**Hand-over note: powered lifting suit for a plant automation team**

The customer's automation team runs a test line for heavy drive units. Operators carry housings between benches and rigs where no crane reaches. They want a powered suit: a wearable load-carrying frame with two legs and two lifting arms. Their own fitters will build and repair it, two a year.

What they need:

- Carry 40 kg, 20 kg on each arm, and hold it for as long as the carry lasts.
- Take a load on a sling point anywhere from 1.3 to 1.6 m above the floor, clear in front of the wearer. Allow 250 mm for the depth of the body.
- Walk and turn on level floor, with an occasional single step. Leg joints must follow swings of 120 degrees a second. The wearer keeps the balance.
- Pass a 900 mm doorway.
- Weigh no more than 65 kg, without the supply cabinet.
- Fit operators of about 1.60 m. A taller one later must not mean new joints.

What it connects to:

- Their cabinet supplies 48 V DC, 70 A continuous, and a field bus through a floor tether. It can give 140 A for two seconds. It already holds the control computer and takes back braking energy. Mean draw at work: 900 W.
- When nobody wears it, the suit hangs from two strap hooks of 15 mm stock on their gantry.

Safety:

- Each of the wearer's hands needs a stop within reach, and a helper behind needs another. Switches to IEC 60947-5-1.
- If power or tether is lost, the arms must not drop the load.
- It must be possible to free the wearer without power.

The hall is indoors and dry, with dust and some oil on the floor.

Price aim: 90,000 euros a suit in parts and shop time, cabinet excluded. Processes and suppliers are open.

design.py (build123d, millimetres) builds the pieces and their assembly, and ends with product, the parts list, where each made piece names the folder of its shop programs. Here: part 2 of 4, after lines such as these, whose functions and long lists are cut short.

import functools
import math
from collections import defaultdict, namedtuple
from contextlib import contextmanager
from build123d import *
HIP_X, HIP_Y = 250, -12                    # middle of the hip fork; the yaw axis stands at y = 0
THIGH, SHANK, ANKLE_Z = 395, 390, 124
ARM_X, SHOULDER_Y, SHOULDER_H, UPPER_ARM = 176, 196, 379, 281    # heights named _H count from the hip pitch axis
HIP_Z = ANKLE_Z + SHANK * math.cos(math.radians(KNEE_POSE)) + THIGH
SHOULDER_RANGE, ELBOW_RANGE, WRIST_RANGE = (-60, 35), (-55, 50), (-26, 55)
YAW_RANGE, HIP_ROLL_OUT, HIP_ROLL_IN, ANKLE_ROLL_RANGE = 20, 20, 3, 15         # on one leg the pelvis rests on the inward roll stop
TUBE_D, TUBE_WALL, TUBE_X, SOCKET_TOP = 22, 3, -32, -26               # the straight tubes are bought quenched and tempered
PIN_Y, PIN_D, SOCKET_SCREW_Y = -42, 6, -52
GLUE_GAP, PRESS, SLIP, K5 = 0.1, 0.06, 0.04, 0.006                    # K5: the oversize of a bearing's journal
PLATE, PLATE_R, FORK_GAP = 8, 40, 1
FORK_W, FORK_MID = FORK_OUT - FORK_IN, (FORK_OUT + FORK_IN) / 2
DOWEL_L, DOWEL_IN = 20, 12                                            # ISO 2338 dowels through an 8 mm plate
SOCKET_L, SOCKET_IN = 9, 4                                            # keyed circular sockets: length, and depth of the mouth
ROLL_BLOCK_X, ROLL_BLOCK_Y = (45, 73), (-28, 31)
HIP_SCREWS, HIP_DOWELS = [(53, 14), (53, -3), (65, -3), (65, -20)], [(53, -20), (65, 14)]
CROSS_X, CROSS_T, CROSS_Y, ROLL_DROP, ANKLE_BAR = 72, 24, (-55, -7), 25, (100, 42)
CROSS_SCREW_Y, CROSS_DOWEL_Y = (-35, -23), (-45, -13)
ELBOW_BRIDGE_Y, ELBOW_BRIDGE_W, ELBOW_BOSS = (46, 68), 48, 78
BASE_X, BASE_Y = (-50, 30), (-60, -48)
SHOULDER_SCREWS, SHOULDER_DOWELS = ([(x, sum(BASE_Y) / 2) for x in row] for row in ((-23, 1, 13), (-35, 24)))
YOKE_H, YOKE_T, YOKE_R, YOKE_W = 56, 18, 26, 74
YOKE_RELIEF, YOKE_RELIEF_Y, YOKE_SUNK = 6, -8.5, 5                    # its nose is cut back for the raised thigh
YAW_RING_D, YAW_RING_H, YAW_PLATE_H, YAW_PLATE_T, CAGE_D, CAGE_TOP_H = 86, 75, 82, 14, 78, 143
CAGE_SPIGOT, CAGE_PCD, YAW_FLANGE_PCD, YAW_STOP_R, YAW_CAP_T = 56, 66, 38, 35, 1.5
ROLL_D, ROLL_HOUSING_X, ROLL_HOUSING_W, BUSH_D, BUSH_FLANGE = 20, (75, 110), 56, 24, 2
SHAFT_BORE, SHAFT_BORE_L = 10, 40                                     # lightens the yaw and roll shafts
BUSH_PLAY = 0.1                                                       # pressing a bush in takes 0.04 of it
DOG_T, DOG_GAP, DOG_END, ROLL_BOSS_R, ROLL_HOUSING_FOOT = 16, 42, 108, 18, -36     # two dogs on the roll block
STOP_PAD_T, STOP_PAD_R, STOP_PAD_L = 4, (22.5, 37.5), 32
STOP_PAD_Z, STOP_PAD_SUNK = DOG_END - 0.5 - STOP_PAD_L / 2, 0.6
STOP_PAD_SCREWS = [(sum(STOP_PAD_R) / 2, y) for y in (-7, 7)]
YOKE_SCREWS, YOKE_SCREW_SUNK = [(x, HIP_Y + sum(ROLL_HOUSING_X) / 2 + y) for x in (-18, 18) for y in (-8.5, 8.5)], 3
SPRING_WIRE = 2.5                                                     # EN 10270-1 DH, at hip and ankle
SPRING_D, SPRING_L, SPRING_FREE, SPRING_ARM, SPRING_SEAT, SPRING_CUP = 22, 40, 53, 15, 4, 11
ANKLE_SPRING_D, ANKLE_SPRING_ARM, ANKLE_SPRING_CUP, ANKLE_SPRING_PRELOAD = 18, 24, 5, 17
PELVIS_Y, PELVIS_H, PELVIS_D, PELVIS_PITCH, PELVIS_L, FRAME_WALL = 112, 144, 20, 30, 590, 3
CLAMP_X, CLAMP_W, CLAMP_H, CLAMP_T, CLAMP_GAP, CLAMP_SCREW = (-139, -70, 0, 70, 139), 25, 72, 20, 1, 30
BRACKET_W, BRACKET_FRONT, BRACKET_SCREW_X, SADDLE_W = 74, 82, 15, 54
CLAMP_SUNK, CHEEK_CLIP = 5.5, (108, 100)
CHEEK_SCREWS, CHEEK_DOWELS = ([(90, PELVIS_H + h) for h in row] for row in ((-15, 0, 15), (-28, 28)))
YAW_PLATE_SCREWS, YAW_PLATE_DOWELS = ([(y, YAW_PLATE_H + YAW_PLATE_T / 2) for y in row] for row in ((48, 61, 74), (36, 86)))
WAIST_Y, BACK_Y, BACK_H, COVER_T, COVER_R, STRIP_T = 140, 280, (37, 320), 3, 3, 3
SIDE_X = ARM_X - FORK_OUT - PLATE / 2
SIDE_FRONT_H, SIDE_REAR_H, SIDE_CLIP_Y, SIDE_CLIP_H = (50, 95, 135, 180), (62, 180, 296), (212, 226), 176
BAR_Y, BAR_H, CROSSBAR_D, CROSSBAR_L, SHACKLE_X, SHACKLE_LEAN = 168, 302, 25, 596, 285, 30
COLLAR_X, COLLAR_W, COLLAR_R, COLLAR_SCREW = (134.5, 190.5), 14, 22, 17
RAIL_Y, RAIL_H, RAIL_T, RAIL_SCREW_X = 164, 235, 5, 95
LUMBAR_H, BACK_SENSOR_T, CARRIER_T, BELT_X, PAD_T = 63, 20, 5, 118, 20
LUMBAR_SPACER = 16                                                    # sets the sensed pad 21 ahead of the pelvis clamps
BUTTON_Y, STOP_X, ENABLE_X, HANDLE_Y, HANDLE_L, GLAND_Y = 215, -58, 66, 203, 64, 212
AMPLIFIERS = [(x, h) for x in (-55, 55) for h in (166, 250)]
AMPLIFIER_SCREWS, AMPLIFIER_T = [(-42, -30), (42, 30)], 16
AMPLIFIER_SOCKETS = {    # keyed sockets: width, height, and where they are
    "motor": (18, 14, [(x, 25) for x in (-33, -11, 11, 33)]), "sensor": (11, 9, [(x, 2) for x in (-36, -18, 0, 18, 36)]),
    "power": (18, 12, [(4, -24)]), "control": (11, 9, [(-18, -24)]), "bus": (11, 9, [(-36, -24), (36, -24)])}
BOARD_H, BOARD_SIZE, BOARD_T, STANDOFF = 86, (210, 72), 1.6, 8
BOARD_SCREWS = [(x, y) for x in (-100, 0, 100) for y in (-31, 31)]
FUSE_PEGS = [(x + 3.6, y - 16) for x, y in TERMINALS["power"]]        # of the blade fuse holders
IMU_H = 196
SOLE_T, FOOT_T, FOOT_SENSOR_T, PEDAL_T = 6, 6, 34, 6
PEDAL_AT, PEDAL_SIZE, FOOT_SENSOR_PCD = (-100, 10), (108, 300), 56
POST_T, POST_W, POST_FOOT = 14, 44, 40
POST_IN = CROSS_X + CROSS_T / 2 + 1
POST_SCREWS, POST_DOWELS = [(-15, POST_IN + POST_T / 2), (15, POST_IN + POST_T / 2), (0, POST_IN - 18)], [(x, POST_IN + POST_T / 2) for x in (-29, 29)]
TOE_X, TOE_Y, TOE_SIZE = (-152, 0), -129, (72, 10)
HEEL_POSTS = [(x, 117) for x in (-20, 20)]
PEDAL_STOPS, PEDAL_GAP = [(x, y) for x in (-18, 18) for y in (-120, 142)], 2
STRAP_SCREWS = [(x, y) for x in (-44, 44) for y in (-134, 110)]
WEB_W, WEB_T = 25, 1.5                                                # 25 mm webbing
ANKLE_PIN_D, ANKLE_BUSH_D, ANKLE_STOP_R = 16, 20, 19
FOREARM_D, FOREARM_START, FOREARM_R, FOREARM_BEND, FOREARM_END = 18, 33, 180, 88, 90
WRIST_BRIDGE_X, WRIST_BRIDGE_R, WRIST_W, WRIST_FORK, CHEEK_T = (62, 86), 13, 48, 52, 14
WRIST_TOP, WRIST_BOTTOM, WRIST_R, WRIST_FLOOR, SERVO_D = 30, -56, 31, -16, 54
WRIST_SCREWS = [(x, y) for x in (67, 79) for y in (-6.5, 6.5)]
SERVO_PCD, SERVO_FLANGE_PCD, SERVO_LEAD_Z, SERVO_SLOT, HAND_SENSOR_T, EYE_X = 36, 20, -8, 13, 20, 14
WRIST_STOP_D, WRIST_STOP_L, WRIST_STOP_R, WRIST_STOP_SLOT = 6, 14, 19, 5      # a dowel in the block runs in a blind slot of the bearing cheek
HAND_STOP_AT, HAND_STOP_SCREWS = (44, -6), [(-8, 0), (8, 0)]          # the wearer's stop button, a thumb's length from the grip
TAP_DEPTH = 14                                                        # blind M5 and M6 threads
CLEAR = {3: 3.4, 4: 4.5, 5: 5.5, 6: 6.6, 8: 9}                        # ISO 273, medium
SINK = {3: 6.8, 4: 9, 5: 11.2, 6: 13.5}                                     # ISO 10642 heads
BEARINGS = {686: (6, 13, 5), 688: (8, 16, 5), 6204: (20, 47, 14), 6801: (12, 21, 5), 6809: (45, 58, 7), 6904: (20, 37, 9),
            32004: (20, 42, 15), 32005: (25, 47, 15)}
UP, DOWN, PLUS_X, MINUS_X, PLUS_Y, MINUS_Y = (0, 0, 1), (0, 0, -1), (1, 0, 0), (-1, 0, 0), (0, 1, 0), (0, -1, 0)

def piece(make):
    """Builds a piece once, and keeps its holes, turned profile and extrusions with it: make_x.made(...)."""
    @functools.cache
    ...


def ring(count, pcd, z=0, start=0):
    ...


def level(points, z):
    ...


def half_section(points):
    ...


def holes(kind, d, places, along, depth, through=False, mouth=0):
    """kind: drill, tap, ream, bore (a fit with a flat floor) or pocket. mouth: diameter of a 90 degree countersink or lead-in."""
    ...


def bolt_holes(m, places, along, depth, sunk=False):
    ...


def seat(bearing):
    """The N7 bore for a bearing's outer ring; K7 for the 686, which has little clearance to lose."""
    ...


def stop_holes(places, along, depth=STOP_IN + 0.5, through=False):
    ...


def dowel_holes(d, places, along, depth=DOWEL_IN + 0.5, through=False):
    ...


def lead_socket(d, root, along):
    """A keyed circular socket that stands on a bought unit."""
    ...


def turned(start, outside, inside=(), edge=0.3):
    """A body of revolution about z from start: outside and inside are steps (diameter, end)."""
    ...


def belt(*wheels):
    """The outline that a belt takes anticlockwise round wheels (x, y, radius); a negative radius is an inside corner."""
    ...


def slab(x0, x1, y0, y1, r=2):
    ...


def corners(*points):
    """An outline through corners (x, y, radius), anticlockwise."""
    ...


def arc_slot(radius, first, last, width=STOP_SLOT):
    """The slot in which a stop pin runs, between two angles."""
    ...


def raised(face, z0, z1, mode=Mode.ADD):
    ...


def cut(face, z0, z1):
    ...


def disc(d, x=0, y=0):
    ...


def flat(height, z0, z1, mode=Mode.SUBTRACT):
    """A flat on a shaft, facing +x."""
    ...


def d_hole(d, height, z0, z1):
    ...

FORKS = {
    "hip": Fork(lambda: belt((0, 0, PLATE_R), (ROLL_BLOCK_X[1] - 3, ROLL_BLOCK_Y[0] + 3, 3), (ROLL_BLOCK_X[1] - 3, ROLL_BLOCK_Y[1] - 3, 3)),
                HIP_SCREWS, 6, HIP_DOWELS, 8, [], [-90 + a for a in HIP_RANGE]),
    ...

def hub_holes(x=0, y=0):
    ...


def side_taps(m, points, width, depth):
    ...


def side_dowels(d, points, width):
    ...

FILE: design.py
@piece
def make_forearm_tube():
    """Leaves the elbow bridge along z and bends forward, toward -x."""
    with BuildPart() as tube:
        with BuildLine(Plane.XZ) as path:
            root = Line((0, 0), (0, FOREARM_START))
            bend = JernArc(root @ 1, root % 1, FOREARM_R, FOREARM_BEND)
            Line(bend @ 1, bend @ 1 + (bend % 1) * FOREARM_END)
        sweep(disc(FOREARM_D) - disc(FOREARM_D - 2 * TUBE_WALL), path.wire())
        holes("ream", 5, [(-FOREARM_D / 2, 0, (ELBOW_BRIDGE_Y[1] - ELBOW_BRIDGE_Y[0]) / 2)], PLUS_X, FOREARM_D, True)
        out, ahead = (Vector(v).rotate(Axis.Y, -FOREARM_BEND) for v in (PLUS_X, UP))
        pin = Vector(-FOREARM_R, 0, FOREARM_START) + out * (FOREARM_R + FOREARM_D / 2) + ahead * (FOREARM_END - (WRIST_BRIDGE_X[1] - WRIST_BRIDGE_X[0]) / 2)
        holes("ream", 5, [tuple(pin)], tuple(-out), FOREARM_D, True)
    return tube.part


# ================================================================ wrist (x back, y up, z along the axis)
@piece
def make_wrist_bridge():
    near, far = WRIST_BRIDGE_X
    with BuildPart() as bridge:
        raised(slab(near, far, -WRIST_BRIDGE_R, WRIST_BRIDGE_R, 3), -WRIST_FORK / 2, WRIST_FORK / 2)
        side_taps(5, WRIST_SCREWS, WRIST_FORK, 12)
        holes("pocket", FOREARM_D + GLUE_GAP, [(far, 0, 0)], MINUS_X, far - near, True, FOREARM_D + 1)
        holes("ream", 5, [((near + far) / 2, WRIST_BRIDGE_R, 0)], MINUS_Y, 2 * WRIST_BRIDGE_R, True, 5.6)
    return bridge.part


def wrist_cheek():
    raised(belt((0, 0, 27), (WRIST_BRIDGE_X[1] - 10, -3, 10), (WRIST_BRIDGE_X[1] - 10, 3, 10)), 0, 6)
    with BuildPart(mode=Mode.PRIVATE) as boss:
        raised(disc(48), 6, CHEEK_T)
        chamfer(boss.edges().sort_by(Axis.Z)[-1], 3)
    add(boss.part)
    bolt_holes(5, level(WRIST_SCREWS, 6), DOWN, 6)


@piece
def make_wrist_drive_cheek():
    with BuildPart() as cheek:
        wrist_cheek()
        holes("pocket", 8, ring(4, SERVO_FLANGE_PCD, CHEEK_T, 45), DOWN, 5)
        bolt_holes(4, ring(4, SERVO_FLANGE_PCD, CHEEK_T - 5, 45), DOWN, CHEEK_T - 5)
        holes("bore", 12, [(0, 0, 0)], UP, 3, mouth=12.6)
        bolt_holes(3, [(HAND_STOP_AT[0] + x, HAND_STOP_AT[1] + y, 0) for x, y in HAND_STOP_SCREWS], UP, 6, sunk=True)
    return cheek.part


@piece
def make_wrist_bearing_cheek():
    with BuildPart() as cheek:
        wrist_cheek()
        cut(arc_slot(WRIST_STOP_R, -WRIST_RANGE[1], -WRIST_RANGE[0], WRIST_STOP_D + 0.5), 0, WRIST_STOP_SLOT)
        holes("bore", seat(6801), [(0, 0, 0)], UP, BEARINGS[6801][2], mouth=BEARINGS[6801][1] + 0.6)
        holes("pocket", 17, [(0, 0, BEARINGS[6801][2])], UP, 2)
    return cheek.part


@piece
def make_wrist_block():
    half = WRIST_W / 2
    with BuildPart() as block:
        raised(corners((-WRIST_R, WRIST_TOP, 5), (-WRIST_R, -30, 8), (-12, WRIST_BOTTOM, 5), (24, WRIST_BOTTOM, 3), (WRIST_R, -36, 8), (WRIST_R, WRIST_TOP, 5)), -half, half)
        holes("bore", SERVO_D, [(0, 0, half)], DOWN, half - WRIST_FLOOR, mouth=SERVO_D + 1)
        holes("ream", 12, [(0, 0, WRIST_FLOOR)], DOWN, half + WRIST_FLOOR, True)
        bolt_holes(3, ring(4, SERVO_PCD, -half, 45), UP, half + WRIST_FLOOR, sunk=True)
        dowel_holes(WRIST_STOP_D, [(WRIST_STOP_R, 0, -half)], UP, half + WRIST_FLOOR, True)
        holes("drill", 12, [(-6, -39, half)], DOWN, WRIST_W, True)
        holes("pocket", 12, [(-WRIST_R, -22, 0)], PLUS_X, 3, mouth=14)
        cut(slab(SERVO_D / 2 - 8, WRIST_R + 7, -SERVO_SLOT / 2, SERVO_SLOT / 2, 5.5), SERVO_LEAD_Z - SERVO_SLOT / 2, half)      # the servo's socket slides down it
        holes("tap", 6, [(EYE_X, WRIST_BOTTOM, 0)], PLUS_Y, 14)
        holes("tap", 4, [(x, WRIST_TOP, 0) for x in (-22.5, 22.5)], MINUS_Y, 7.5)
    return block.part


@piece
def make_wrist_servo():
    with BuildPart() as servo:
        turned(WRIST_FLOOR, [(SERVO_D - SLIP, WRIST_W / 2 - 1)], [(0, 15), (30.2, WRIST_W / 2 - 1)])
        holes("tap", 3, ring(4, SERVO_PCD, WRIST_FLOOR, 45), UP, 6)
        lead_socket(10, (SERVO_D / 2, 0, SERVO_LEAD_Z), PLUS_X)
    return servo.part


@piece
def make_wrist_servo_flange():
    with BuildPart() as flange:
        turned(15.1, [(30, WRIST_FORK / 2), (12 - SLIP, WRIST_FORK / 2 + 2)])
        holes("tap", 4, ring(4, SERVO_FLANGE_PCD, WRIST_FORK / 2, 45), DOWN, 8.5)
    return flange.part


HAND_SOCKET = ((14.4, 10.8, 12), (0.8, 0.6, 0))


@piece
def make_hand_sensor():
    with BuildPart() as sensor:
        turned(0, [(36, HAND_SENSOR_T)], edge=1)
        raised(slab(-27, 27, -16, 16, 6), 0, 4)
        bolt_holes(4, level([(-22.5, 0), (22.5, 0)], 4), DOWN, 4)
        holes("tap", 6, [(0, 0, HAND_SENSOR_T)], DOWN, 10)
        lead_socket(8, *HAND_SOCKET)
    return sensor.part


@piece
def make_grip():
    with BuildPart() as grip:
        turned(0, [(22, 5), (44, 17)], edge=2)
        holes("pocket", 11, [(0, 0, 17)], DOWN, 9)
        bolt_holes(6, [(0, 0, 8)], DOWN, 8)
    return grip.part


HAND_STOP_SOCKET = ((0, 12, 7), PLUS_Y)


@piece
def make_hand_stop():
    """A red mushroom button in a small case, with the socket of its four-core lead."""
    with BuildPart() as button:
        turned(0, [(24, 16), (14, 19), (29, 26)], edge=1.5)
        holes("tap", 3, level(HAND_STOP_SCREWS, 0), UP, 7.5)
        lead_socket(8, *HAND_STOP_SOCKET)
    return button.part


@piece
def make_load_eye():
    with BuildPart() as eye:
        turned(-12, [(6, 0), (17, 5)])
        with Locations(Pos(0, 0, 15) * Rot(90, 0, 0)):
            Torus(11, 3)
    return eye.part


# ================================================================ hip yaw and roll
@piece
def make_roll_block():
    """z along the roll axis, y up. Its two dogs reach back into the roll housing."""
    (near, far), (low, high), half = ROLL_BLOCK_X, ROLL_BLOCK_Y, FORK_W / 2
    with BuildPart() as block:
        raised(slab(-half, half, low, high, 1), near, far)
        raised(slab(-half, half, -DOG_T / 2, DOG_T / 2, 1), far, DOG_END)
        cut(slab(-DOG_GAP / 2, DOG_GAP / 2, -DOG_T - 2, DOG_T + 2, 8.5), far, DOG_END)
        for way in (1, -1):
            holes("tap", 6, [(way * half, y, z) for z, y in HIP_SCREWS], (-way, 0, 0), TAP_DEPTH)
            dowel_holes(FORKS["hip"].dowel_d, [(way * half, y, z) for z, y in HIP_DOWELS], (-way, 0, 0))
            holes("tap", 3, [(end * x, way * DOG_T / 2, STOP_PAD_Z + z) for end in (1, -1) for x, z in STOP_PAD_SCREWS], (0, -way, 0), DOG_T / 2, True)
        holes("pocket", 28, [(0, 0, near)], UP, 4)
        holes("ream", ROLL_D, [(0, 0, near + 4)], UP, far - near - 4, True, ROLL_D + 0.8)
        holes("pocket", SPRING_D + 2, [(x, high, (near + far) / 2) for x in (-SPRING_ARM, SPRING_ARM)], MINUS_Y, SPRING_CUP)
    return block.part


@piece
def make_roll_shaft():
    end = ROLL_HOUSING_X[1] + BUSH_FLANGE + 0.2
    with BuildPart() as shaft:
        turned(ROLL_BLOCK_X[0], [(27, ROLL_BLOCK_X[0] + 4), (ROLL_D + PRESS, ROLL_BLOCK_X[1]), (ROLL_D - BUSH_PLAY, end)])
        holes("drill", SHAFT_BORE, [(0, 0, ROLL_BLOCK_X[0])], UP, SHAFT_BORE_L)
        holes("tap", 8, [(0, 0, end)], DOWN, 16)
    return shaft.part


@piece
def make_roll_bush():
    with BuildPart() as bush:
        turned(-14, [(BUSH_D + PRESS, 0), (28, BUSH_FLANGE - 0.05)], [(ROLL_D, BUSH_FLANGE - 0.05)])
    return bush.part


# The four jaws that the dogs meet, anticlockwise from below: the angle of the dog there, and the side of it on which the jaw lies
ROLL_JAWS = [(-HIP_ROLL_OUT, -1), (HIP_ROLL_IN, 1), (180 - HIP_ROLL_OUT, -1), (180 + HIP_ROLL_IN, 1)]


@piece
def make_roll_housing():
    """z along the roll axis, y up. It is turned end for end on the right side."""
    (near, far), half, jaw = ROLL_HOUSING_X, ROLL_HOUSING_W / 2, DOG_T / 2 + STOP_PAD_T
    wheel = lambda angle, x, y, r: (*tuple(Vector(x, y).rotate(Axis.Z, angle))[:2], r)
    tips = [wheel(angle, STOP_PAD_R[1], side * (jaw + 1.5), 1.5) for angle, side in ROLL_JAWS]
    roots = [wheel(angle, STOP_PAD_R[0], side * (jaw - 5.5), -5.5) for angle, side in ROLL_JAWS]
    boss = (0, 0, ROLL_BOSS_R - 0.5)
    with BuildPart() as housing:
        raised(belt((-10, ROLL_HOUSING_FOOT + 6, 6), (22, ROLL_HOUSING_FOOT + 6, 6), tips[0], roots[0], boss, roots[1], tips[1], (half - 2, YOKE_H - 2, 2),
                    (2 - half, YOKE_H - 2, 2), tips[2], roots[2], boss, roots[3], tips[3], (-33, -20, 4)), near, far)
        holes("ream", BUSH_D, [(0, 0, near)], UP, far - near, True, BUSH_D + 0.8)
        holes("pocket", 20, [(0, 38, near)], UP, far - near, True)
        holes("tap", 8, [(x, YOKE_H, y - HIP_Y) for x, y in YOKE_SCREWS], MINUS_Y, 18)
        holes("drill", 3, [(0, ROLL_HOUSING_FOOT, (near + far) / 2)], PLUS_Y, -ROLL_HOUSING_FOOT - BUSH_D / 2 + 1, True)      # greases both bushes
    return housing.part


@piece
def make_roll_stop_pad():
    """x out from the roll axis; it lies on a dog with its underside, and its screw heads lie below its face."""
    with BuildPart() as pad:
        raised(slab(*STOP_PAD_R, -STOP_PAD_L / 2, STOP_PAD_L / 2, 1), 0, STOP_PAD_T)
        holes("drill", CLEAR[3], level(STOP_PAD_SCREWS, STOP_PAD_T), DOWN, STOP_PAD_T, True, SINK[3] + 2 * STOP_PAD_SUNK)
    return pad.part


FLANGE_SCREWS = {20: [(x, y) for x, y, _ in ring(6, YAW_FLANGE_PCD) if y > YOKE_RELIEF_Y], 14: [(x, y) for x, y, _ in ring(6, YAW_FLANGE_PCD) if y < YOKE_RELIEF_Y]}      # by length


@piece
def make_yoke_plate():
    back, half, middle = HIP_Y + ROLL_HOUSING_X[1], YOKE_W / 2, HIP_Y + sum(ROLL_BLOCK_X) / 2
    with BuildPart() as yoke:
        raised(belt((0, 0, YOKE_R), (half - 8, middle - 14, 8), (half - 8, middle + 8, 8), (ROLL_HOUSING_W / 2 - 3, back - 3, 3), (3 - ROLL_HOUSING_W / 2, back - 3, 3),
                    (8 - half, middle + 8, 8), (8 - half, middle - 14, 8)), 0, YOKE_T)
        cut(slab(-half, half, -half, YOKE_RELIEF_Y), 0, YOKE_RELIEF)
        holes("ream", 20, [(0, 0, YOKE_T)], DOWN, YOKE_T, True, 20.8)
        for points in FLANGE_SCREWS.values():
            under = YOKE_RELIEF * (points[0][1] < YOKE_RELIEF_Y)
            holes("pocket", 10.6, level(points, under), UP, YOKE_SUNK)
            bolt_holes(6, level(points, under + YOKE_SUNK), UP, YOKE_T - under - YOKE_SUNK)
        holes("pocket", 14, level(YOKE_SCREWS, YOKE_T), DOWN, YOKE_SCREW_SUNK)
        bolt_holes(8, level(YOKE_SCREWS, YOKE_T - YOKE_SCREW_SUNK), DOWN, YOKE_T - YOKE_SCREW_SUNK)
        stop_holes([(0, YAW_STOP_R, YOKE_T)], DOWN)
        holes("pocket", SPRING_D + 1, [(x, middle, 0) for x in (-SPRING_ARM, SPRING_ARM)], UP, SPRING_SEAT)
    return yoke.part


# Two tapered roller bearings, back to back. The end washer seats on the shaft, and a shim under it sets their play
YAW_SHIM = 0.5
YAW_FILLET = 0.6      # at the root of the lower journal: the largest that the corner of a 32005 clears, ISO 355
YAW_ROOT = ((BEARINGS[32005][0] + K5) / 2, YAW_PLATE_H)
YAW_SEAT_H, YAW_NECK_H = YAW_PLATE_H + BEARINGS[32005][2], CAGE_TOP_H - BEARINGS[32004][2]
TORSION_H, TORSION_BORE, TORSION_FLAT = (YAW_SEAT_H + 1, YAW_SEAT_H + 27), 22, 10.2


@piece
def make_yaw_shaft():
    top = YOKE_H + YOKE_T
    with BuildPart() as shaft:
        turned(top - 8, [(20 - SLIP, top), (50, YAW_PLATE_H - 1), (30, YAW_PLATE_H), (25 + K5, YAW_SEAT_H), (TORSION_BORE, YAW_NECK_H - 1), (20 + K5, CAGE_TOP_H + YAW_SHIM)])
        fillet(shaft.edges().filter_by(GeomType.CIRCLE).sort_by_distance((YAW_ROOT[0], 0, YAW_ROOT[1]))[0], YAW_FILLET)
        flat(TORSION_FLAT, TORSION_H[0] - 0.5, YAW_NECK_H - 1)
        holes("drill", SHAFT_BORE, [(0, 0, top - 8)], UP, SHAFT_BORE_L)
        holes("tap", 6, ring(6, YAW_FLANGE_PCD, top), UP, YAW_PLATE_H - 1 - top, True)
        holes("tap", 8, [(0, 0, CAGE_TOP_H + YAW_SHIM)], DOWN, 16)
    return shaft.part


@piece
def make_yaw_cage():
    foot = YAW_PLATE_H + YAW_PLATE_T
    with BuildPart() as cage:
        turned(YAW_PLATE_H, [(CAGE_SPIGOT - SLIP, foot), (CAGE_D, CAGE_TOP_H)], [(seat(32005), YAW_SEAT_H), (42, TORSION_H[1]), (37, YAW_NECK_H), (seat(32004), CAGE_TOP_H)], 0.5)
        holes("tap", 6, ring(4, CAGE_PCD, foot, 45), UP, 16)
        holes("tap", 3, ring(4, CAGE_PCD, CAGE_TOP_H, 45), DOWN, 6)
        for x, y, _ in ring(4, 2):
            holes("drill", 24, [(round(x) * CAGE_D / 2, round(y) * CAGE_D / 2, foot + 18)], (-round(x), -round(y), 0), CAGE_D / 2, True)
    return cage.part


@piece
def make_yaw_cap():
    """Covers the upper bearing."""
    with BuildPart() as cap:
        raised(disc(CAGE_D) - disc(30), 0, YAW_CAP_T)
        bolt_holes(3, ring(4, CAGE_PCD, YAW_CAP_T, 45), DOWN, YAW_CAP_T)
    return cap.part


@piece
def make_yaw_ring():
    thick = YAW_PLATE_H - YAW_RING_H
    with BuildPart() as guard:
        turned(0, [(YAW_RING_D, thick)], [(51, thick)], 0.3)
        cut(arc_slot(YAW_STOP_R, 90 - YAW_RANGE, 90 + YAW_RANGE), 0, thick)
        bolt_holes(6, ring(4, CAGE_PCD, 0, 45), UP, thick, sunk=True)
    return guard.part


@piece
def make_yaw_plate():
    half, r = BRACKET_W / 2, YAW_RING_D / 2
    with BuildPart() as plate:
        raised(belt((0, 0, r), (half + 4, 23, -4), (half - 2, 94, 2), (2 - half, 94, 2), (-half - 4, 23, -4)), 0, YAW_PLATE_T)
        cut(slab(-16, 16, 50, 84, 6), 0, YAW_PLATE_T)
        holes("bore", CAGE_SPIGOT, [(0, 0, YAW_PLATE_T)], DOWN, YAW_PLATE_T, True, CAGE_SPIGOT + 1)
        bolt_holes(6, ring(4, CAGE_PCD, YAW_PLATE_T, 45), DOWN, YAW_PLATE_T)
        for way in (1, -1):
            holes("tap", 6, [(way * half, y, h - YAW_PLATE_H) for y, h in YAW_PLATE_SCREWS], (-way, 0, 0), TAP_DEPTH)
            dowel_holes(8, [(way * half, y, h - YAW_PLATE_H) for y, h in YAW_PLATE_DOWELS], (-way, 0, 0))
    return plate.part


@piece
def make_torsion_case():
    with BuildPart() as case:
        turned(TORSION_H[0], [(42 - GLUE_GAP, TORSION_H[1])], [(28.2, TORSION_H[1])], 0.6)
    return case.part


@piece
def make_torsion_core():
    with BuildPart() as core:
        turned(TORSION_H[0], [(28, TORSION_H[1] - 0.5)])
        d_hole(TORSION_BORE + 0.06, TORSION_FLAT + 0.03, *TORSION_H)
    return core.part


@piece
def make_centring_spring(d, length):
    with BuildPart() as spring:
        raised(disc(d) - disc(d - 2 * SPRING_WIRE), 0, length)
    return spring.part


# ================================================================ pelvis
@piece
def make_hip_cheek():
    """x back from the yaw axis, y up from the hip axis."""
    top, back = PELVIS_H + CLAMP_H / 2 + 4, PELVIS_Y + CLAMP_T
    with BuildPart() as cheek:
        raised(corners((27, YAW_PLATE_H, 2), (back, YAW_PLATE_H, 8), (back, top, 6), (76, top, 12), (27, YAW_PLATE_H + 20, 6)), 0, PLATE)
        cut(corners((44, 104, 3), (78, 104, 3), (78, 164, 3)), 0, PLATE)
        holes("drill", PELVIS_D + 1.5, [(PELVIS_Y, PELVIS_H + h, PLATE) for h in (-PELVIS_PITCH / 2, PELVIS_PITCH / 2)], DOWN, PLATE, True)
        bolt_holes(6, level(CHEEK_SCREWS + YAW_PLATE_SCREWS, PLATE), DOWN, PLATE)
        dowel_holes(8, level(CHEEK_DOWELS + YAW_PLATE_DOWELS, PLATE), DOWN, PLATE, True)
        holes("tap", 5, [(*CHEEK_CLIP, PLATE)], DOWN, PLATE, True)
    return cheek.part


def clamp_block(thick, width):
    """Half a clamp for both pelvis tubes: their axes lie along z at x = 0."""
    raised(slab(CLAMP_GAP / 2, thick, -CLAMP_H / 2, CLAMP_H / 2, 1.5), -width / 2, width / 2)
    for y in (-PELVIS_PITCH / 2, PELVIS_PITCH / 2):
        cut(disc(PELVIS_D, 0, y), -width / 2, width / 2)


BRACKET_SCREWS = [(y, z) for y in (-CLAMP_SCREW, CLAMP_SCREW) for z in (-BRACKET_SCREW_X, BRACKET_SCREW_X)]
BRACKET_PINS = (-PELVIS_PITCH / 2, PELVIS_PITCH / 2)


@piece
def make_clamp_half():
    with BuildPart() as half:
        clamp_block(CLAMP_T, CLAMP_W)
        holes("pocket", 9, [(CLAMP_T, y, 0) for y in (-CLAMP_SCREW, CLAMP_SCREW)], MINUS_X, CLAMP_SUNK)
        bolt_holes(5, [(CLAMP_T - CLAMP_SUNK, y, 0) for y in (-CLAMP_SCREW, CLAMP_SCREW)], MINUS_X, CLAMP_T - CLAMP_SUNK - CLAMP_GAP / 2)
    return half.part


@piece
def make_hip_clamp_block():
    with BuildPart() as block:
        clamp_block(PELVIS_Y - BRACKET_FRONT, BRACKET_W)
        holes("tap", 5, [(CLAMP_GAP / 2, y, z) for y, z in BRACKET_SCREWS], PLUS_X, 12)
        holes("ream", PIN_D, [(PELVIS_Y - BRACKET_FRONT, y, 0) for y in BRACKET_PINS], MINUS_X, PELVIS_Y - BRACKET_FRONT - PELVIS_D / 2 + 1, True)      # right through, so that the pins can be driven out
        side_taps(6, [(PELVIS_Y - y, h - PELVIS_H) for y, h in CHEEK_SCREWS], BRACKET_W, TAP_DEPTH)
        side_dowels(8, [(PELVIS_Y - y, h - PELVIS_H) for y, h in CHEEK_DOWELS], BRACKET_W)
    return block.part


@piece
def make_hip_clamp_saddle():
    with BuildPart() as saddle:
        clamp_block(CLAMP_T, SADDLE_W)
        dowel_holes(PIN_D, [(CLAMP_T, y, 0) for y in BRACKET_PINS], MINUS_X, CLAMP_T - PELVIS_D / 2 + 1, True)
        bolt_holes(5, [(CLAMP_T, y, z) for y, z in BRACKET_SCREWS], MINUS_X, CLAMP_T - CLAMP_GAP / 2)
    return saddle.part


@piece
def make_pelvis_tube():
    with BuildPart() as tube:
        raised(disc(PELVIS_D) - disc(PELVIS_D - 2 * FRAME_WALL), -PELVIS_L / 2, PELVIS_L / 2)
        holes("ream", PIN_D, [(PELVIS_D / 2, 0, z) for z in (-HIP_X, HIP_X)], MINUS_X, PELVIS_D, True)
    return tube.part


BACK_SENSOR_SCREWS = [(x, LUMBAR_H + y) for x, y, _ in ring(4, 40, start=45)]
IMU_SCREWS = [(x, IMU_H) for x in (-12, 12)]


@piece
def make_waist_plate():
    """x across, y up from the hip axis, z forward."""
    wide, narrow, low = CLAMP_X[-1] + CLAMP_W / 2, SIDE_X + 7, BACK_H[0]
    with BuildPart() as plate:
        raised(corners((-narrow, low, 4), (narrow, low, 4), (narrow, 92, 6), (wide, 106, 6), (wide, 188, 6), (30, 188, 6), (22, 208, 5),
                       (-22, 208, 5), (-30, 188, 6), (-wide, 188, 6), (-wide, 106, 6), (-narrow, 92, 6)), 0, PLATE)
        for way in (1, -1):
            for x0, x1, y0, y1 in ((18, 54, 118, 172), (86, 110, 118, 172), (38, 106, 52, 96)):
                cut(slab(*sorted((way * x0, way * x1)), y0, y1, 6), 0, PLATE)
        holes("tap", 5, [(x, PELVIS_H + h, PLATE) for x in CLAMP_X for h in (-CLAMP_SCREW, CLAMP_SCREW)], DOWN, PLATE, True)
        bolt_holes(5, [(x, h, PLATE) for x in (-SIDE_X, SIDE_X) for h in SIDE_FRONT_H], DOWN, PLATE)
        bolt_holes(4, level(BACK_SENSOR_SCREWS + IMU_SCREWS, PLATE), DOWN, PLATE)
    return plate.part


@piece
def make_back_side_plate():
    """Carries the crossbar, and is the drive plate of the shoulder; x back, y up from the hip axis."""
    low, high, front = BACK_H[0] + COVER_T, BACK_H[1] - COVER_T, SHOULDER_Y + BASE_X[0]
    with BuildPart() as plate:
        raised(belt((WAIST_Y + 2, low + 2, 2), (BACK_Y - 8, low + 8, 8), (BACK_Y - 8, high - 8, 8), (250, high + 12, -12), (SHOULDER_Y, SHOULDER_H, PLATE_R - 4),
                    (front + 6, 326, 6), (front + 10, 290, 10), (RAIL_Y - 10, 262, -10), (RAIL_Y - 8, 216, -8), (WAIST_Y + 8, 188, 8)), 0, PLATE)
        cut(corners((164, 58, 10), (258, 58, 10), (258, 166, 10), (164, 166, 10)), 0, PLATE)
        cut(corners((184, 186, 10), (258, 186, 10), (258, 292, 10), (200, 292, 10), (184, 262, 10)), 0, PLATE)
        hub_holes(SHOULDER_Y, SHOULDER_H)
        holes("drill", CROSSBAR_D + 0.4, [(BAR_Y, BAR_H, PLATE)], DOWN, PLATE, True)
        bolt_holes(5, [(SHOULDER_Y + x, SHOULDER_H + y, PLATE) for x, y in SHOULDER_SCREWS], DOWN, PLATE)
        dowel_holes(FORKS["shoulder"].dowel_d, [(SHOULDER_Y + x, SHOULDER_H + y, PLATE) for x, y in SHOULDER_DOWELS], DOWN, PLATE, True)
        holes("tap", 5, [(y, SIDE_CLIP_H, PLATE) for y in SIDE_CLIP_Y], DOWN, PLATE, True)
        holes("tap", 5, [(WAIST_Y, h, PLATE / 2) for h in SIDE_FRONT_H], PLUS_X, TAP_DEPTH)
        holes("tap", 4, [(RAIL_Y, RAIL_H, PLATE / 2)], PLUS_X, 11)
        holes("tap", 4, [(BACK_Y, h, PLATE / 2) for h in SIDE_REAR_H], MINUS_X, 11)
    return plate.part


@piece
def make_crossbar():
    with BuildPart() as bar:
        raised(disc(CROSSBAR_D) - disc(CROSSBAR_D - 2 * FRAME_WALL), -CROSSBAR_L / 2, CROSSBAR_L / 2)
        bolt_holes(6, [(CROSSBAR_D / 2, 0, z) for z in (-SHACKLE_X, SHACKLE_X)], MINUS_X, CROSSBAR_D)
    return bar.part


@piece
def make_tube_plug(d):
    with BuildPart() as plug:
        turned(-8, [(d - 2 * FRAME_WALL + PRESS, 0), (d, 2)], [(d - 2 * FRAME_WALL - 3, 0), (0, 2)], 0.8)
    return plug.part

@piece
def make_crossbar_collar():
    top = SHOULDER_H + BASE_Y[0] - BAR_H
    with BuildPart() as collar:
        raised(belt((0, 0, COLLAR_R), (COLLAR_R - 1, top - 1, 1), (1 - COLLAR_R, top - 1, 1)), -COLLAR_W / 2, COLLAR_W / 2)
        holes("bore", CROSSBAR_D + 0.1, [(0, 0, COLLAR_W / 2)], DOWN, COLLAR_W, True, CROSSBAR_D + 1)
        holes("tap", 4, [(x, top, 0) for x in (-COLLAR_SCREW, COLLAR_SCREW)], MINUS_Y, 10)
        holes("tap", 6, [(0, -COLLAR_R, 0)], PLUS_Y, 10.5, True)
    return collar.part


COLLAR_SCREWS = [(BAR_Y - SHOULDER_Y + x, z - ARM_X + FORK_MID) for x in (-COLLAR_SCREW, COLLAR_SCREW) for z in COLLAR_X]


@piece
def make_shoulder_base():
    """x back from the shoulder axis, y across the fork, z up."""
    thick = BASE_Y[1] - BASE_Y[0]
    with BuildPart() as base:
        raised(slab(*BASE_X, -FORK_W / 2, FORK_W / 2, 1), 0, thick)
        cut(slab(-38, 18, -17, 17, 6), 0, thick)      # lightens it
        holes("pocket", 7.6, level(COLLAR_SCREWS, thick), DOWN, 4.5)
        bolt_holes(4, level(COLLAR_SCREWS, thick - 4.5), DOWN, thick - 4.5)
        for way in (1, -1):
            holes("tap", 5, [(x, way * FORK_W / 2, thick / 2) for x, _ in SHOULDER_SCREWS], (0, -way, 0), TAP_DEPTH)
            dowel_holes(FORKS["shoulder"].dowel_d, [(x, way * FORK_W / 2, thick / 2) for x, _ in SHOULDER_DOWELS], (0, -way, 0))
    return base.part


SHACKLE_D, SHACKLE_LEG, SHACKLE_FLAT, SHACKLE_TIP = 6, 74, 20, 7
SHACKLE_EYE = (1.96 * SHACKLE_D, 0.4 * SHACKLE_D)                     # the rod's ends, hammered flat
SHACKLE_R = (CROSSBAR_D + 0.6 + SHACKLE_EYE[1]) / 2


@piece
def make_shackle():
    """A long bow of bent rod that straddles the crossbar: its bolt lies along z through the origin, and it stands toward +y."""
    neck = SHACKLE_FLAT - SHACKLE_TIP
    rod, across = neck + 1.2 * SHACKLE_D, lambda y, z: Plane((0, y, z), x_dir=PLUS_X, z_dir=PLUS_Y)
    with BuildPart() as bow:
        with BuildLine(Plane.YZ) as path:
            Line((rod, -SHACKLE_R), (SHACKLE_LEG, -SHACKLE_R))
            ThreePointArc((SHACKLE_LEG, -SHACKLE_R), (SHACKLE_LEG + SHACKLE_R, 0), (SHACKLE_LEG, SHACKLE_R))
            Line((SHACKLE_LEG, SHACKLE_R), (rod, SHACKLE_R))
        with BuildSketch(across(rod, -SHACKLE_R)):
            Circle(SHACKLE_D / 2)
        sweep(path=path.wire())
        for z in (-SHACKLE_R, SHACKLE_R):
            with BuildSketch(across(neck, z)):
                SlotOverall(*SHACKLE_EYE)
            with BuildSketch(across(rod, z)):
                Circle(SHACKLE_D / 2)
            loft()
            with BuildSketch(across(neck, z)):
                SlotOverall(*SHACKLE_EYE)
            extrude(amount=-SHACKLE_FLAT)
        bolt_holes(6, [(0, 0, SHACKLE_R + 3)], DOWN, 2 * SHACKLE_R + 6)
    return bow.part


COVER_W, COVER_WINGS = 2 * SIDE_X - PLATE - 2, 2 * SIDE_X + PLATE + 2
COVER_TOP_Y, COVER_BOTTOM_Y, COVER_WING_INSET = 188, 180, 15


@piece
def make_back_cover():
    """One bent sheet: roof, rear wall and floor of the back unit. x across, y back, z up from the hip axis."""
    (low, high), t, r = BACK_H, COVER_T, COVER_R
    with BuildPart() as cover:
        with BuildSketch(Plane.YZ) as section:
            with Locations((BACK_Y - 100 + t, (low + high) / 2)):
                RectangleRounded(200, high - low, r + t)
                RectangleRounded(200 - 2 * t, high - low - 2 * t, r, mode=Mode.SUBTRACT)
            Polygon((0, 0), (COVER_BOTTOM_Y, 0), (COVER_BOTTOM_Y, 150), (COVER_TOP_Y, 150), (COVER_TOP_Y, 400), (0, 400), align=None, mode=Mode.SUBTRACT)
        extrude(amount=COVER_W / 2, both=True)
        with Locations((0, BACK_Y + t / 2, (low + high) / 2)):
            Box(COVER_WINGS, t, high - low - 2 * COVER_WING_INSET)
        rear = lambda points: [(x, BACK_Y + t, h) for x, h in points]
        bolt_holes(4, rear((x, h) for x in (-SIDE_X, SIDE_X) for h in SIDE_REAR_H), MINUS_Y, t)
        bolt_holes(4, rear((x + a, h + b) for x, h in AMPLIFIERS for a, b in AMPLIFIER_SCREWS), MINUS_Y, t)
        holes("drill", 4.2, rear((x, BOARD_H + h) for x, h in BOARD_SCREWS), MINUS_Y, t, True)
        holes("drill", 22.3, [(x, BUTTON_Y, high) for x in (STOP_X, ENABLE_X)], DOWN, t, True)      # IEC 60947-5-1
        bolt_holes(4, [(x, HANDLE_Y, high) for x in (-HANDLE_L / 2, HANDLE_L / 2)], DOWN, t)
        holes("drill", 40.5, [(0, GLAND_Y, low)], UP, t, True)                                      # M40 gland
    return cover.part


@piece
def make_power_board():
    with BuildPart() as board:
        raised(slab(-BOARD_SIZE[0] / 2, BOARD_SIZE[0] / 2, -BOARD_SIZE[1] / 2, BOARD_SIZE[1] / 2, 2), 0, BOARD_T)
        holes("drill", 3.2, level(BOARD_SCREWS, BOARD_T), DOWN, BOARD_T, True)
        holes("drill", 2.4, level(FUSE_PEGS, BOARD_T), DOWN, BOARD_T, True)
    return board.part


@piece
def make_amplifier():
    with BuildPart() as amplifier:
        raised(slab(-47.5, 47.5, -36, 36, 3), 0, AMPLIFIER_T)
        for w, h, places in AMPLIFIER_SOCKETS.values():
            for x, y in places:
                x0, x1, y0, y1 = x - w / 2 + 1, x + w / 2 - 1, y - h / 2 + 1, y + h / 2 - 1
                raised(slab(x0 - 1, x1 + 1, y0 - 1, y1 + 1, 1), AMPLIFIER_T, AMPLIFIER_T + SOCKET_L)
                cut(Face(Wire.make_polygon([(x0, y0), (x1, y0), (x1, y1 - 2), (x1 - 2, y1), (x0, y1)])), AMPLIFIER_T + SOCKET_L - SOCKET_IN, AMPLIFIER_T + SOCKET_L)
        holes("tap", 4, level(AMPLIFIER_SCREWS, 0), UP, 9)
    return amplifier.part


@piece
def make_button(cap_d, height):
    with BuildPart() as button:
        turned(-42, [(19, -16), (22, 7), (28, 9), (20, height - 9), (cap_d, height)], edge=1.5)
    return button.part


@piece
def make_button_guard():
    with BuildPart() as guard:
        raised(slab(-17, 17, -17, 17, 4) - disc(22.3), 0, 7)
    return guard.part


@piece
def make_panel_nut(thread, flats, height):
    with BuildPart() as nut:
        with BuildSketch():
            RegularPolygon(flats / 2, 6, major_radius=False)
            Circle(thread / 2, mode=Mode.SUBTRACT)
        extrude(amount=height)
    return nut.part


@piece
def make_gland():
    with BuildPart() as gland:
        turned(-14, [(40, 0), (46, 26), (38, 38)], [(29, 38)], 1.5)
        with BuildSketch():
            RegularPolygon(23.5, 6, major_radius=False)
            Circle(20, mode=Mode.SUBTRACT)
        extrude(amount=6)
    return gland.part


@piece
def make_handle():
    half = HANDLE_L / 2
    with BuildPart() as handle:
        with BuildLine(Plane.XZ) as path:
            FilletPolyline((-half, 0), (-half, 16), (half, 16), (half, 0), radius=8)
        sweep(disc(8, -half), path.wire())
        holes("tap", 4, [(x, 0, 0) for x in (-half, half)], UP, 6.5)
    return handle.part


@piece
def make_inertial_unit():
    with BuildPart() as unit:
        raised(slab(-19, 19, -12, 12, 3), 0, 24)
        holes("tap", 4, [(x, 0, 0) for x, _ in IMU_SCREWS], UP, 8)
    return unit.part


@piece
def make_inertial_plug():
    with BuildPart() as plug:
        turned(0, [(12, 5), (20, 24)], edge=2)
    return plug.part


BACK_SOCKET = ((26, 0, 8), PLUS_X)


@piece
def make_back_sensor():
    with BuildPart() as sensor:
        turned(0, [(52, BACK_SENSOR_T - 5), (44, BACK_SENSOR_T)], edge=0.8)
        holes("tap", 4, ring(4, 40, 0, 45), UP, 9.5)
        holes("tap", 4, ring(4, 30, BACK_SENSOR_T), DOWN, 10.5)
        lead_socket(8, *BACK_SOCKET)
    return sensor.part


@piece
def make_lumbar_spacer():
    with BuildPart() as spacer:
        turned(0, [(42, LUMBAR_SPACER)], [(20, LUMBAR_SPACER)], 0.5)
        bolt_holes(4, ring(4, 30, LUMBAR_SPACER), DOWN, LUMBAR_SPACER)
    return spacer.part


LUMBAR_PAD, UPPER_PAD = (-92, 92, -28, 28), (-41, 41, 0, 52)


@piece
def make_lumbar_carrier():
    with BuildPart() as carrier:
        raised(corners((-95, -28, 6), (95, -28, 6), (BELT_X + 12, -6, 6), (BELT_X + 12, 16, 6), (95, 28, 6), (-95, 28, 6), (-BELT_X - 12, 16, 6), (-BELT_X - 12, -6, 6)), 0, CARRIER_T)
        bolt_holes(4, ring(4, 30, CARRIER_T), DOWN, CARRIER_T, sunk=True)
        holes("tap", 5, [(x, 5, CARRIER_T) for x in (-BELT_X, BELT_X)], DOWN, CARRIER_T, True)
    return carrier.part


@piece
def make_pad(size):
    with BuildPart() as pad:
        raised(slab(*size, 4), 0, PAD_T)
    return pad.part


@piece
def make_pad_rail():
    end = SIDE_X + 7
    with BuildPart() as rail:
        raised(corners((-end, -9, 2), (end, -9, 2), (end, 9, 2), (UPPER_PAD[1], 9, 4), (UPPER_PAD[1], UPPER_PAD[3], 4), (UPPER_PAD[0], UPPER_PAD[3], 4), (UPPER_PAD[0], 9, 4), (-end, 9, 2)), 0, RAIL_T)
        bolt_holes(4, [(x, 0, RAIL_T) for x in (-SIDE_X, SIDE_X)], DOWN, RAIL_T)
        holes("tap", 4, [(x, 0, RAIL_T) for x in (-RAIL_SCREW_X, RAIL_SCREW_X)], DOWN, RAIL_T, True)
    return rail.part


@piece
def make_harness_plate():
    half = (SIDE_X - RAIL_SCREW_X) / 2
    with BuildPart() as plate:
        raised(slab(-half - 10, half + 10, -9, 9), 0, STRIP_T)
        bolt_holes(4, [(x, 0, STRIP_T) for x in (-half, half)], DOWN, STRIP_T)
    return plate.part


BELT_DROP = 44


@piece
def make_belt_plate():
    with BuildPart() as plate:
        raised(belt((0, 0, 9), (-8, -34, 10), (0, -BELT_DROP - 6, 10), (8, -34, 10)), 0, CARRIER_T)
        bolt_holes(5, [(0, 0, CARRIER_T)], DOWN, CARRIER_T)
        holes("tap", 5, [(0, -BELT_DROP, CARRIER_T)], DOWN, CARRIER_T, True)
    return plate.part


# How each belt hangs, and where its tail ends after it has come back through the buckle's ladder lock.
# Let out, the two waist belts close on 1250 with the carrier, and the two belts of a thigh on 750.
BELTS = {"Waist belt": ([(0, 12), (0, -90), (-8, -250), (30, -320)], -120),
         "Thigh belt end": ([(0, 12), (0, -90), (-8, -250), (-18, -330)], None),
         "Thigh belt": ([(0, 12), (0, -50), (-30, -140), (-44, -240)], -90)}


@piece
def make_belt(name):
    path, tail = BELTS[name]
    with BuildPart() as strap:
        with BuildSketch() as run:
            with BuildLine():
                FilletPolyline(*path, radius=100)
            trace(line_width=WEB_W)
        extrude(amount=WEB_T, both=True)
        for z in (-WEB_T, WEB_T / 2):
            cut(slab(-100, 100, tail or -400, 100), z, z + WEB_T / 2)
        raised(disc(12), -WEB_T, WEB_T)
        bolt_holes(5, [(0, 0, WEB_T)], DOWN, 2 * WEB_T)
    return strap.part


BUCKLE_W, BUCKLE_T, BUCKLE_ROOT, BUCKLE_END, PRONG_W, PRONG_T = 32, 8, 8, 28, 26.4, 5


def buckle_back(end, layers):
    """The webbing comes from -x, and is sewn on (one layer) or runs back through a ladder lock (two)."""
    raised(slab(-10, end, -BUCKLE_W / 2, BUCKLE_W / 2, 2), -BUCKLE_T / 2, BUCKLE_T / 2)
    if layers > 1:
        cut(slab(2, 5, -WEB_W / 2, WEB_W / 2, 1), -BUCKLE_T / 2, BUCKLE_T / 2)
    with Locations((-6, 0, 0)):
        Box(12, WEB_W, layers * WEB_T, mode=Mode.SUBTRACT)


@piece
def make_buckle_prong():
    """The pronged half of a side-release buckle: a guide between two barbed arms."""
    side, tip = PRONG_W / 2, BUCKLE_END - 2
    with BuildPart() as buckle:
        buckle_back(BUCKLE_ROOT, 2)
        raised(slab(BUCKLE_ROOT - 2, tip, -2.5, 2.5, 1), -PRONG_T / 2, PRONG_T / 2)
        for way in (1, -1):
            arm = [(BUCKLE_ROOT - 2, side - 2), (tip, side - 2), (tip, side - 0.5), (tip - 8, side + 2), (tip - 8, side), (BUCKLE_ROOT - 2, side)]
            raised(Face(Wire.make_polygon([(x, way * y) for x, y in arm[::way]])), -PRONG_T / 2, PRONG_T / 2)
    return buckle.part


@piece
def make_buckle_socket(layers):
    """The half that takes the prongs; their barbs spring out into its two windows."""
    with BuildPart() as buckle:
        buckle_back(BUCKLE_END, layers)
        cut(slab(BUCKLE_ROOT + 1, BUCKLE_END + 2, -PRONG_W / 2 - 0.3, PRONG_W / 2 + 0.3, 0.5), -PRONG_T / 2 - 0.2, PRONG_T / 2 + 0.2)
        for way in (1, -1):
            cut(slab(BUCKLE_ROOT + 0.5, BUCKLE_ROOT + 10.3, *sorted((way * 9, way * BUCKLE_W)), 2), -BUCKLE_T / 2, BUCKLE_T / 2)
    return buckle.part


@piece
def make_belt_keeper():
    with BuildPart() as keeper:
        raised(slab(-4, 4, -WEB_W / 2 - 2, WEB_W / 2 + 2, 1), -WEB_T - 1.5, WEB_T + 1.5)
        Box(8, WEB_W, 2 * WEB_T, mode=Mode.SUBTRACT)
    return keeper.part


# ================================================================ ankle roll and foot
ROLL_Z = ANKLE_Z - ROLL_DROP
FOOT_TOP = SOLE_T + FOOT_T
PEDAL_Z = FOOT_TOP + FOOT_SENSOR_T
LEDGE_Z, ANKLE_SPRING_L = 33, ANKLE_Z + CROSS_Y[0] + ANKLE_SPRING_CUP - FOOT_TOP


@piece
def make_cross_member():
    """x away from the ankle, y up from the pitch axis, z across the fork."""
    half = CROSS_T / 2
    with BuildPart() as member:
        raised(slab(-half, half, *CROSS_Y, 1.5), -FORK_W / 2, FORK_W / 2)
        side_taps(6, [(0, y) for y in CROSS_SCREW_Y], FORK_W, TAP_DEPTH)
        side_dowels(FORKS["ankle"].dowel_d, [(0, y) for y in CROSS_DOWEL_Y], FORK_W)
        holes("ream", ANKLE_PIN_D, [(half, -ROLL_DROP, 0)], MINUS_X, CROSS_T, True, ANKLE_PIN_D + 0.8)
        stop_holes([(half, -ROLL_DROP - ANKLE_STOP_R, 0)], MINUS_X)
        holes("pocket", ANKLE_SPRING_D + 1, [(0, CROSS_Y[0], z) for z in (-ANKLE_SPRING_ARM, ANKLE_SPRING_ARM)], PLUS_Y, ANKLE_SPRING_CUP)
    return member.part


@piece
def make_foot_post():
    """x across, y up from the floor, z from the post's inner face away from the ankle."""
    half, foot = POST_W / 2, FORK_W / 2
    with BuildPart() as post:
        raised(corners((-foot, FOOT_TOP, 1), (foot, FOOT_TOP, 1), (foot, LEDGE_Z, 2), (half, LEDGE_Z + 14, 6), (half, ROLL_Z + 22, 12), (-half, ROLL_Z + 22, 12),
                       (-half, LEDGE_Z + 14, 6), (-foot, LEDGE_Z, 2)), 0, POST_T)
        raised(slab(-foot, foot, FOOT_TOP, LEDGE_Z, 1), POST_T - POST_FOOT, 0)
        cut(arc_slot(ANKLE_STOP_R, -90 - ANKLE_ROLL_RANGE, -90 + ANKLE_ROLL_RANGE).moved(Pos(0, ROLL_Z)), 0, 7)
        holes("ream", ANKLE_BUSH_D, [(0, ROLL_Z, POST_T)], DOWN, POST_T, True, ANKLE_BUSH_D + 0.8)
        ledge, under = LEDGE_Z - FOOT_TOP, lambda points: [(x, FOOT_TOP, y - POST_IN) for x, y in points]
        holes("pocket", ANKLE_SPRING_D + 1, under((x, CROSS_X) for x in (-ANKLE_SPRING_ARM, ANKLE_SPRING_ARM)), PLUS_Y, ledge, True)      # the springs go in from below, and are guided here
        holes("tap", 6, under(POST_SCREWS[:2]), PLUS_Y, ledge)
        holes("tap", 6, under(POST_SCREWS[2:]), PLUS_Y, ledge, True)
        dowel_holes(6, under(POST_DOWELS), PLUS_Y, DOWEL_L - FOOT_T + 0.5)
    return post.part


@piece
def make_ankle_bush():
    with BuildPart() as bush:
        turned(-0.9, [(ANKLE_BUSH_D + PRESS, POST_T), (26, POST_T + 3)], [(ANKLE_PIN_D + BUSH_PLAY, POST_T), (0, POST_T + 3)])
        holes("drill", 2, [(0, 0, POST_T + 3)], DOWN, 3, True)      # vent and oil hole
    return bush.part


FOOT_POST_SCREWS, FOOT_POST_DOWELS = ([(x, way * y) for way in (1, -1) for x, y in points] for points in (POST_SCREWS, POST_DOWELS))
FOOT_SENSOR_SCREWS = [(PEDAL_AT[0] + x, PEDAL_AT[1] + y) for x, y, _ in ring(4, 60, start=45)]
TOE_SCREWS = [(x + a, TOE_Y) for x in TOE_X for a in (-26, 26)]


def foot_plate(thick):
    raised(corners((-192, -136, 5), (-112, -136, 5), (-104, -120, 5), (-48, -120, 5), (-40, -136, 5), (40, -136, 5), (40, 112, 10), (-20, 170, 10), (-176, 170, 10), (-192, 150, 10)), 0, thick)
    for y0, y1 in ((-100, -38), (58, 142)):
        cut(slab(-168, -60, y0, y1, 10), 0, thick)
    cut(slab(-26, 22, -44, 44, 10), 0, thick)


@piece
def make_foot_base():
    with BuildPart() as base:
        foot_plate(FOOT_T)
        bolt_holes(6, level(FOOT_POST_SCREWS + FOOT_SENSOR_SCREWS, FOOT_T), DOWN, FOOT_T)
        dowel_holes(6, level(FOOT_POST_DOWELS, FOOT_T), DOWN, FOOT_T, True)
        holes("tap", 4, level(TOE_SCREWS, FOOT_T), DOWN, FOOT_T, True)
    return base.part


@piece
def make_sole():
    with BuildPart() as sole:
        foot_plate(SOLE_T)
        holes("drill", 13, level(FOOT_POST_SCREWS + FOOT_SENSOR_SCREWS, SOLE_T), DOWN, SOLE_T, True)
    return sole.part


@piece
def make_toe_strip():
    with BuildPart() as strip:
        raised(slab(-TOE_SIZE[0] / 2, TOE_SIZE[0] / 2, -TOE_SIZE[1] / 2, TOE_SIZE[1] / 2), 0, STRIP_T)
        bolt_holes(4, [(x - TOE_X[0], 0, STRIP_T) for x, _ in TOE_SCREWS[:2]], DOWN, STRIP_T)
    return strip.part


FOOT_SOCKET = ((0, -40, 14), MINUS_Y)


@piece
def make_foot_sensor():
    with BuildPart() as sensor:
        turned(0, [(80, FOOT_SENSOR_T - 8), (70, FOOT_SENSOR_T), (20 - SLIP, FOOT_SENSOR_T + PEDAL_T)], edge=0.6)
        holes("tap", 6, ring(4, 60, 0, 45), UP, 12)
        lead_socket(8, *FOOT_SOCKET)
        holes("tap", 4, ring(6, FOOT_SENSOR_PCD, FOOT_SENSOR_T), DOWN, 8)
    return sensor.part


@piece
def make_pedal():
    x, y = PEDAL_SIZE[0] / 2, PEDAL_SIZE[1] / 2
    with BuildPart() as pedal:
        raised(corners((-x, -y, 5), (x, -y, 5), (x, y - 22, 8), (x - 16, y, 8), (16 - x, y, 8), (-x, y - 22, 8)), 0, PEDAL_T)
        holes("ream", 20, [(0, 0, PEDAL_T)], DOWN, PEDAL_T, True)
        bolt_holes(4, ring(6, FOOT_SENSOR_PCD, PEDAL_T) + level(PEDAL_STOPS, PEDAL_T), DOWN, PEDAL_T, sunk=True)
        bolt_holes(6, level(HEEL_POSTS, PEDAL_T), DOWN, PEDAL_T)
        holes("tap", 5, level(STRAP_SCREWS, PEDAL_T), DOWN, PEDAL_T, True)
    return pedal.part


@piece
def make_pedal_stop():
    """Hangs under the pedal, and takes an overload past the sensor."""
    with BuildPart() as stop:
        turned(0, [(10, FOOT_SENSOR_T - PEDAL_GAP)], edge=0.5)
        holes("tap", 4, [(0, 0, 0)], UP, 8)
    return stop.part


@piece
def make_heel_post():
    with BuildPart() as post:
        turned(0, [(14, 54), (10, 62)], edge=1.5)
        holes("tap", 6, [(0, 0, 0)], UP, TAP_DEPTH)
    return post.part


STRAP_END = (90, -30)


@piece
def make_foot_strap():
    """Screwed on at the origin, it hangs open over the pedal's edge toward +x, with its tail doubled back. Let out, a pair spans 400."""
    with BuildPart() as strap:
        with BuildSketch(Plane.XZ):
            with BuildLine():
                FilletPolyline((-9, WEB_T), (32, WEB_T), (66, STRAP_END[1]), STRAP_END, radius=20)
            trace(line_width=2 * WEB_T)
        extrude(amount=WEB_W / 2, both=True)
        cut(slab(-12, 8, -WEB_W, WEB_W), WEB_T, 2 * WEB_T)
        bolt_holes(5, [(0, 0, WEB_T)], DOWN, WEB_T)
    return strap.part


# ================================================================ standard parts
SCREWS = {    # standard: name, and head diameter, head height and key for each thread
    "ISO4762": ("Cap screw", {3: (5.5, 3, 2.5), 4: (7, 4, 3), 5: (8.5, 5, 4), 6: (10, 6, 5), 8: (13, 8, 6)}),
    "ISO7380": ("Button screw", {3: (5.7, 1.65, 2), 4: (7.6, 2.2, 2.5), 5: (9.5, 2.75, 3), 6: (10.5, 3.3, 4)}),
    "ISO10642": ("Countersunk screw", {3: (6.72, 1.86, 2), 4: (8.96, 2.48, 2.5), 5: (11.2, 3.1, 3), 6: (13.44, 3.72, 4)}),
    "ISO4026": ("Set screw", {3: (3, 0, 1.5), 4: (4, 0, 2), 5: (5, 0, 2.5), 6: (6, 0, 3)}),
}
CAP, BUTTON, SUNK, GRUB = SCREWS
THREAD_ALLOWANCE = 0.03      # off the major diameter, within class 6g


def socket(key, top, depth):
    cut(Face(Wire.make_polygon(ring(6, key / math.cos(math.radians(30))))), top - depth, top)


@piece
def make_screw(standard, m, length):
    (d, h, key), r = SCREWS[standard][1][m], (m - THREAD_ALLOWANCE) / 2
    head = {CAP: [(r, 0), (d / 2, 0), (d / 2, 0.9 * h), (0.45 * d, h), (0, h)], BUTTON: [(r, 0), (d / 2, 0), (d / 2, 0.15 * h), (0.42 * d, 0.55 * h), (0.25 * d, h), (0, h)],
            SUNK: [(r, r - d / 2), (d / 2, 0), (0, 0)], GRUB: [(r, 0), (0, 0)]}[standard]
    with BuildPart() as screw:
        revolve(half_section([(0, -length), (0.38 * m, -length), (r, 0.12 * m - length), *head]), Axis.Z)
        socket(key, head[-1][1], 0.45 * m)
    return screw.part


@piece
def make_bearing_ring(size, outer):
    bore, d, width = BEARINGS[size]
    split = bore + 0.32 * (d - bore)
    with BuildPart() as race:
        turned(0, [(d if outer else split, width)], [(split + 0.5 if outer else bore, width)], YAW_FILLET if size == 32005 else 0.25)
    return race.part


@piece
def make_lock_nut():
    with BuildPart() as nut:
        raised(Face(Wire.make_polygon(ring(6, 10 / math.cos(math.radians(30))))), 0, 5.2)
        raised(disc(9), 5.2, 7)
        cut(disc(6), 0, 7)
    return nut.part


@piece
def make_pin(d, length):
    with BuildPart() as pin:
        turned(0, [(d, length)], edge=min(0.1 * d, 0.6))
    return pin.part


@piece
def make_sleeve(d, bore, length):
    with BuildPart() as sleeve:
        raised(disc(d) - disc(bore), 0, length)
    return sleeve.part


# ================================================================ assembly
PLACES, BODY_OF, STANDARD = defaultdict(list), {}, {}
JOINS, JOINTS, COUPLES, DRIVES, SPRINGS, TOOLS = [], [], [], [], [], []
ORDER = [[]]
FRAMES, CLAMPS, SOCKETS, CLIPS, TIES = {}, defaultdict(list), {}, {}, defaultdict(list)
SAGITTAL = Plane((0, 0, 0), x_dir=PLUS_Y, z_dir=PLUS_X).location     # x back, y up, z to the left
FRONTAL = Plane.XZ.location                                          # x to the left, y up, z forward
TRUNK = Pos(0, 0, HIP_Z)
TRUNK_BODY = "back frame"
SIDES = ((1, "left"), (-1, "right"))


def spot(frame, point=(0, 0, 0)):
    return [round(v, 3) for v in (frame * Pos(point)).position]


def way(frame, direction=UP):
    return [round(v, 6) for v in (frame * Pos(direction)).position - frame.position]


def aim(frame, point, toward, x=None):
    """A place in a frame whose z points toward."""
    return frame * Plane(point, x_dir=x, z_dir=toward).location


def place(name, body, at):
    PLACES[name].append(at)
    copy = f"{name}-{len(PLACES[name])}"
    BODY_OF[copy] = body
    return copy


def step(copies, *moves):
    """One step of the order; moves lead from the place outward."""
    entry = {"put": list(copies)}
    if len(moves) == 1:
        length = math.hypot(*moves[0])
        entry.update({"from": [round(v / length, 6) for v in moves[0]], "travel": round(length, 1)})
    elif moves:
        entry["path"] = list(moves)
    ORDER[-1].append(entry)


def put(name, body, at, move=None, on=None, join="press"):
    """One copy, which comes in from move (in its own frame) and may be joined to another."""
    copy = place(name, body, at)
    step([copy], *([way(at, move)] if move else []))
    if on:
        JOINS.append([copy, on, join])
    return copy


@contextmanager
def group(name, *moves):
    ORDER.append([])
    yield
    steps = ORDER.pop()
    ORDER[-1].append({"group": name, "steps": steps})
    step(["@" + name], *moves)


def screws(standard, m, length, body, frame, points, toward=UP, reach=2, then=None, locked=False, bright=False, grade="", lock="thread lock"):
    name = f"{SCREWS[standard][0]} M{m}x{length}" + f", class {grade}" * bool(grade) + ", plated" * bright + f", {lock}" * (locked or standard != CAP)
    STANDARD[name] = f"{standard} M{m}x{length}"
    copies = [place(name, body, aim(frame, p, toward)) for p in points]
    step(copies, [v * (length + reach) for v in way(frame, toward)], *([then] if then else []))
    return copies


def pins(d, length, body, frame, points, toward, on, reach=6):
    name = f"Dowel pin {d}x{length}"
    STANDARD[name] = f"ISO2338 {d}x{length}"
    copies = [place(name, body, aim(frame, p, toward)) for p in points]
    step(copies, [-v * (length + reach) for v in way(frame, toward)])
    JOINS.extend([copy, on, "press"] for copy in copies)
    return copies
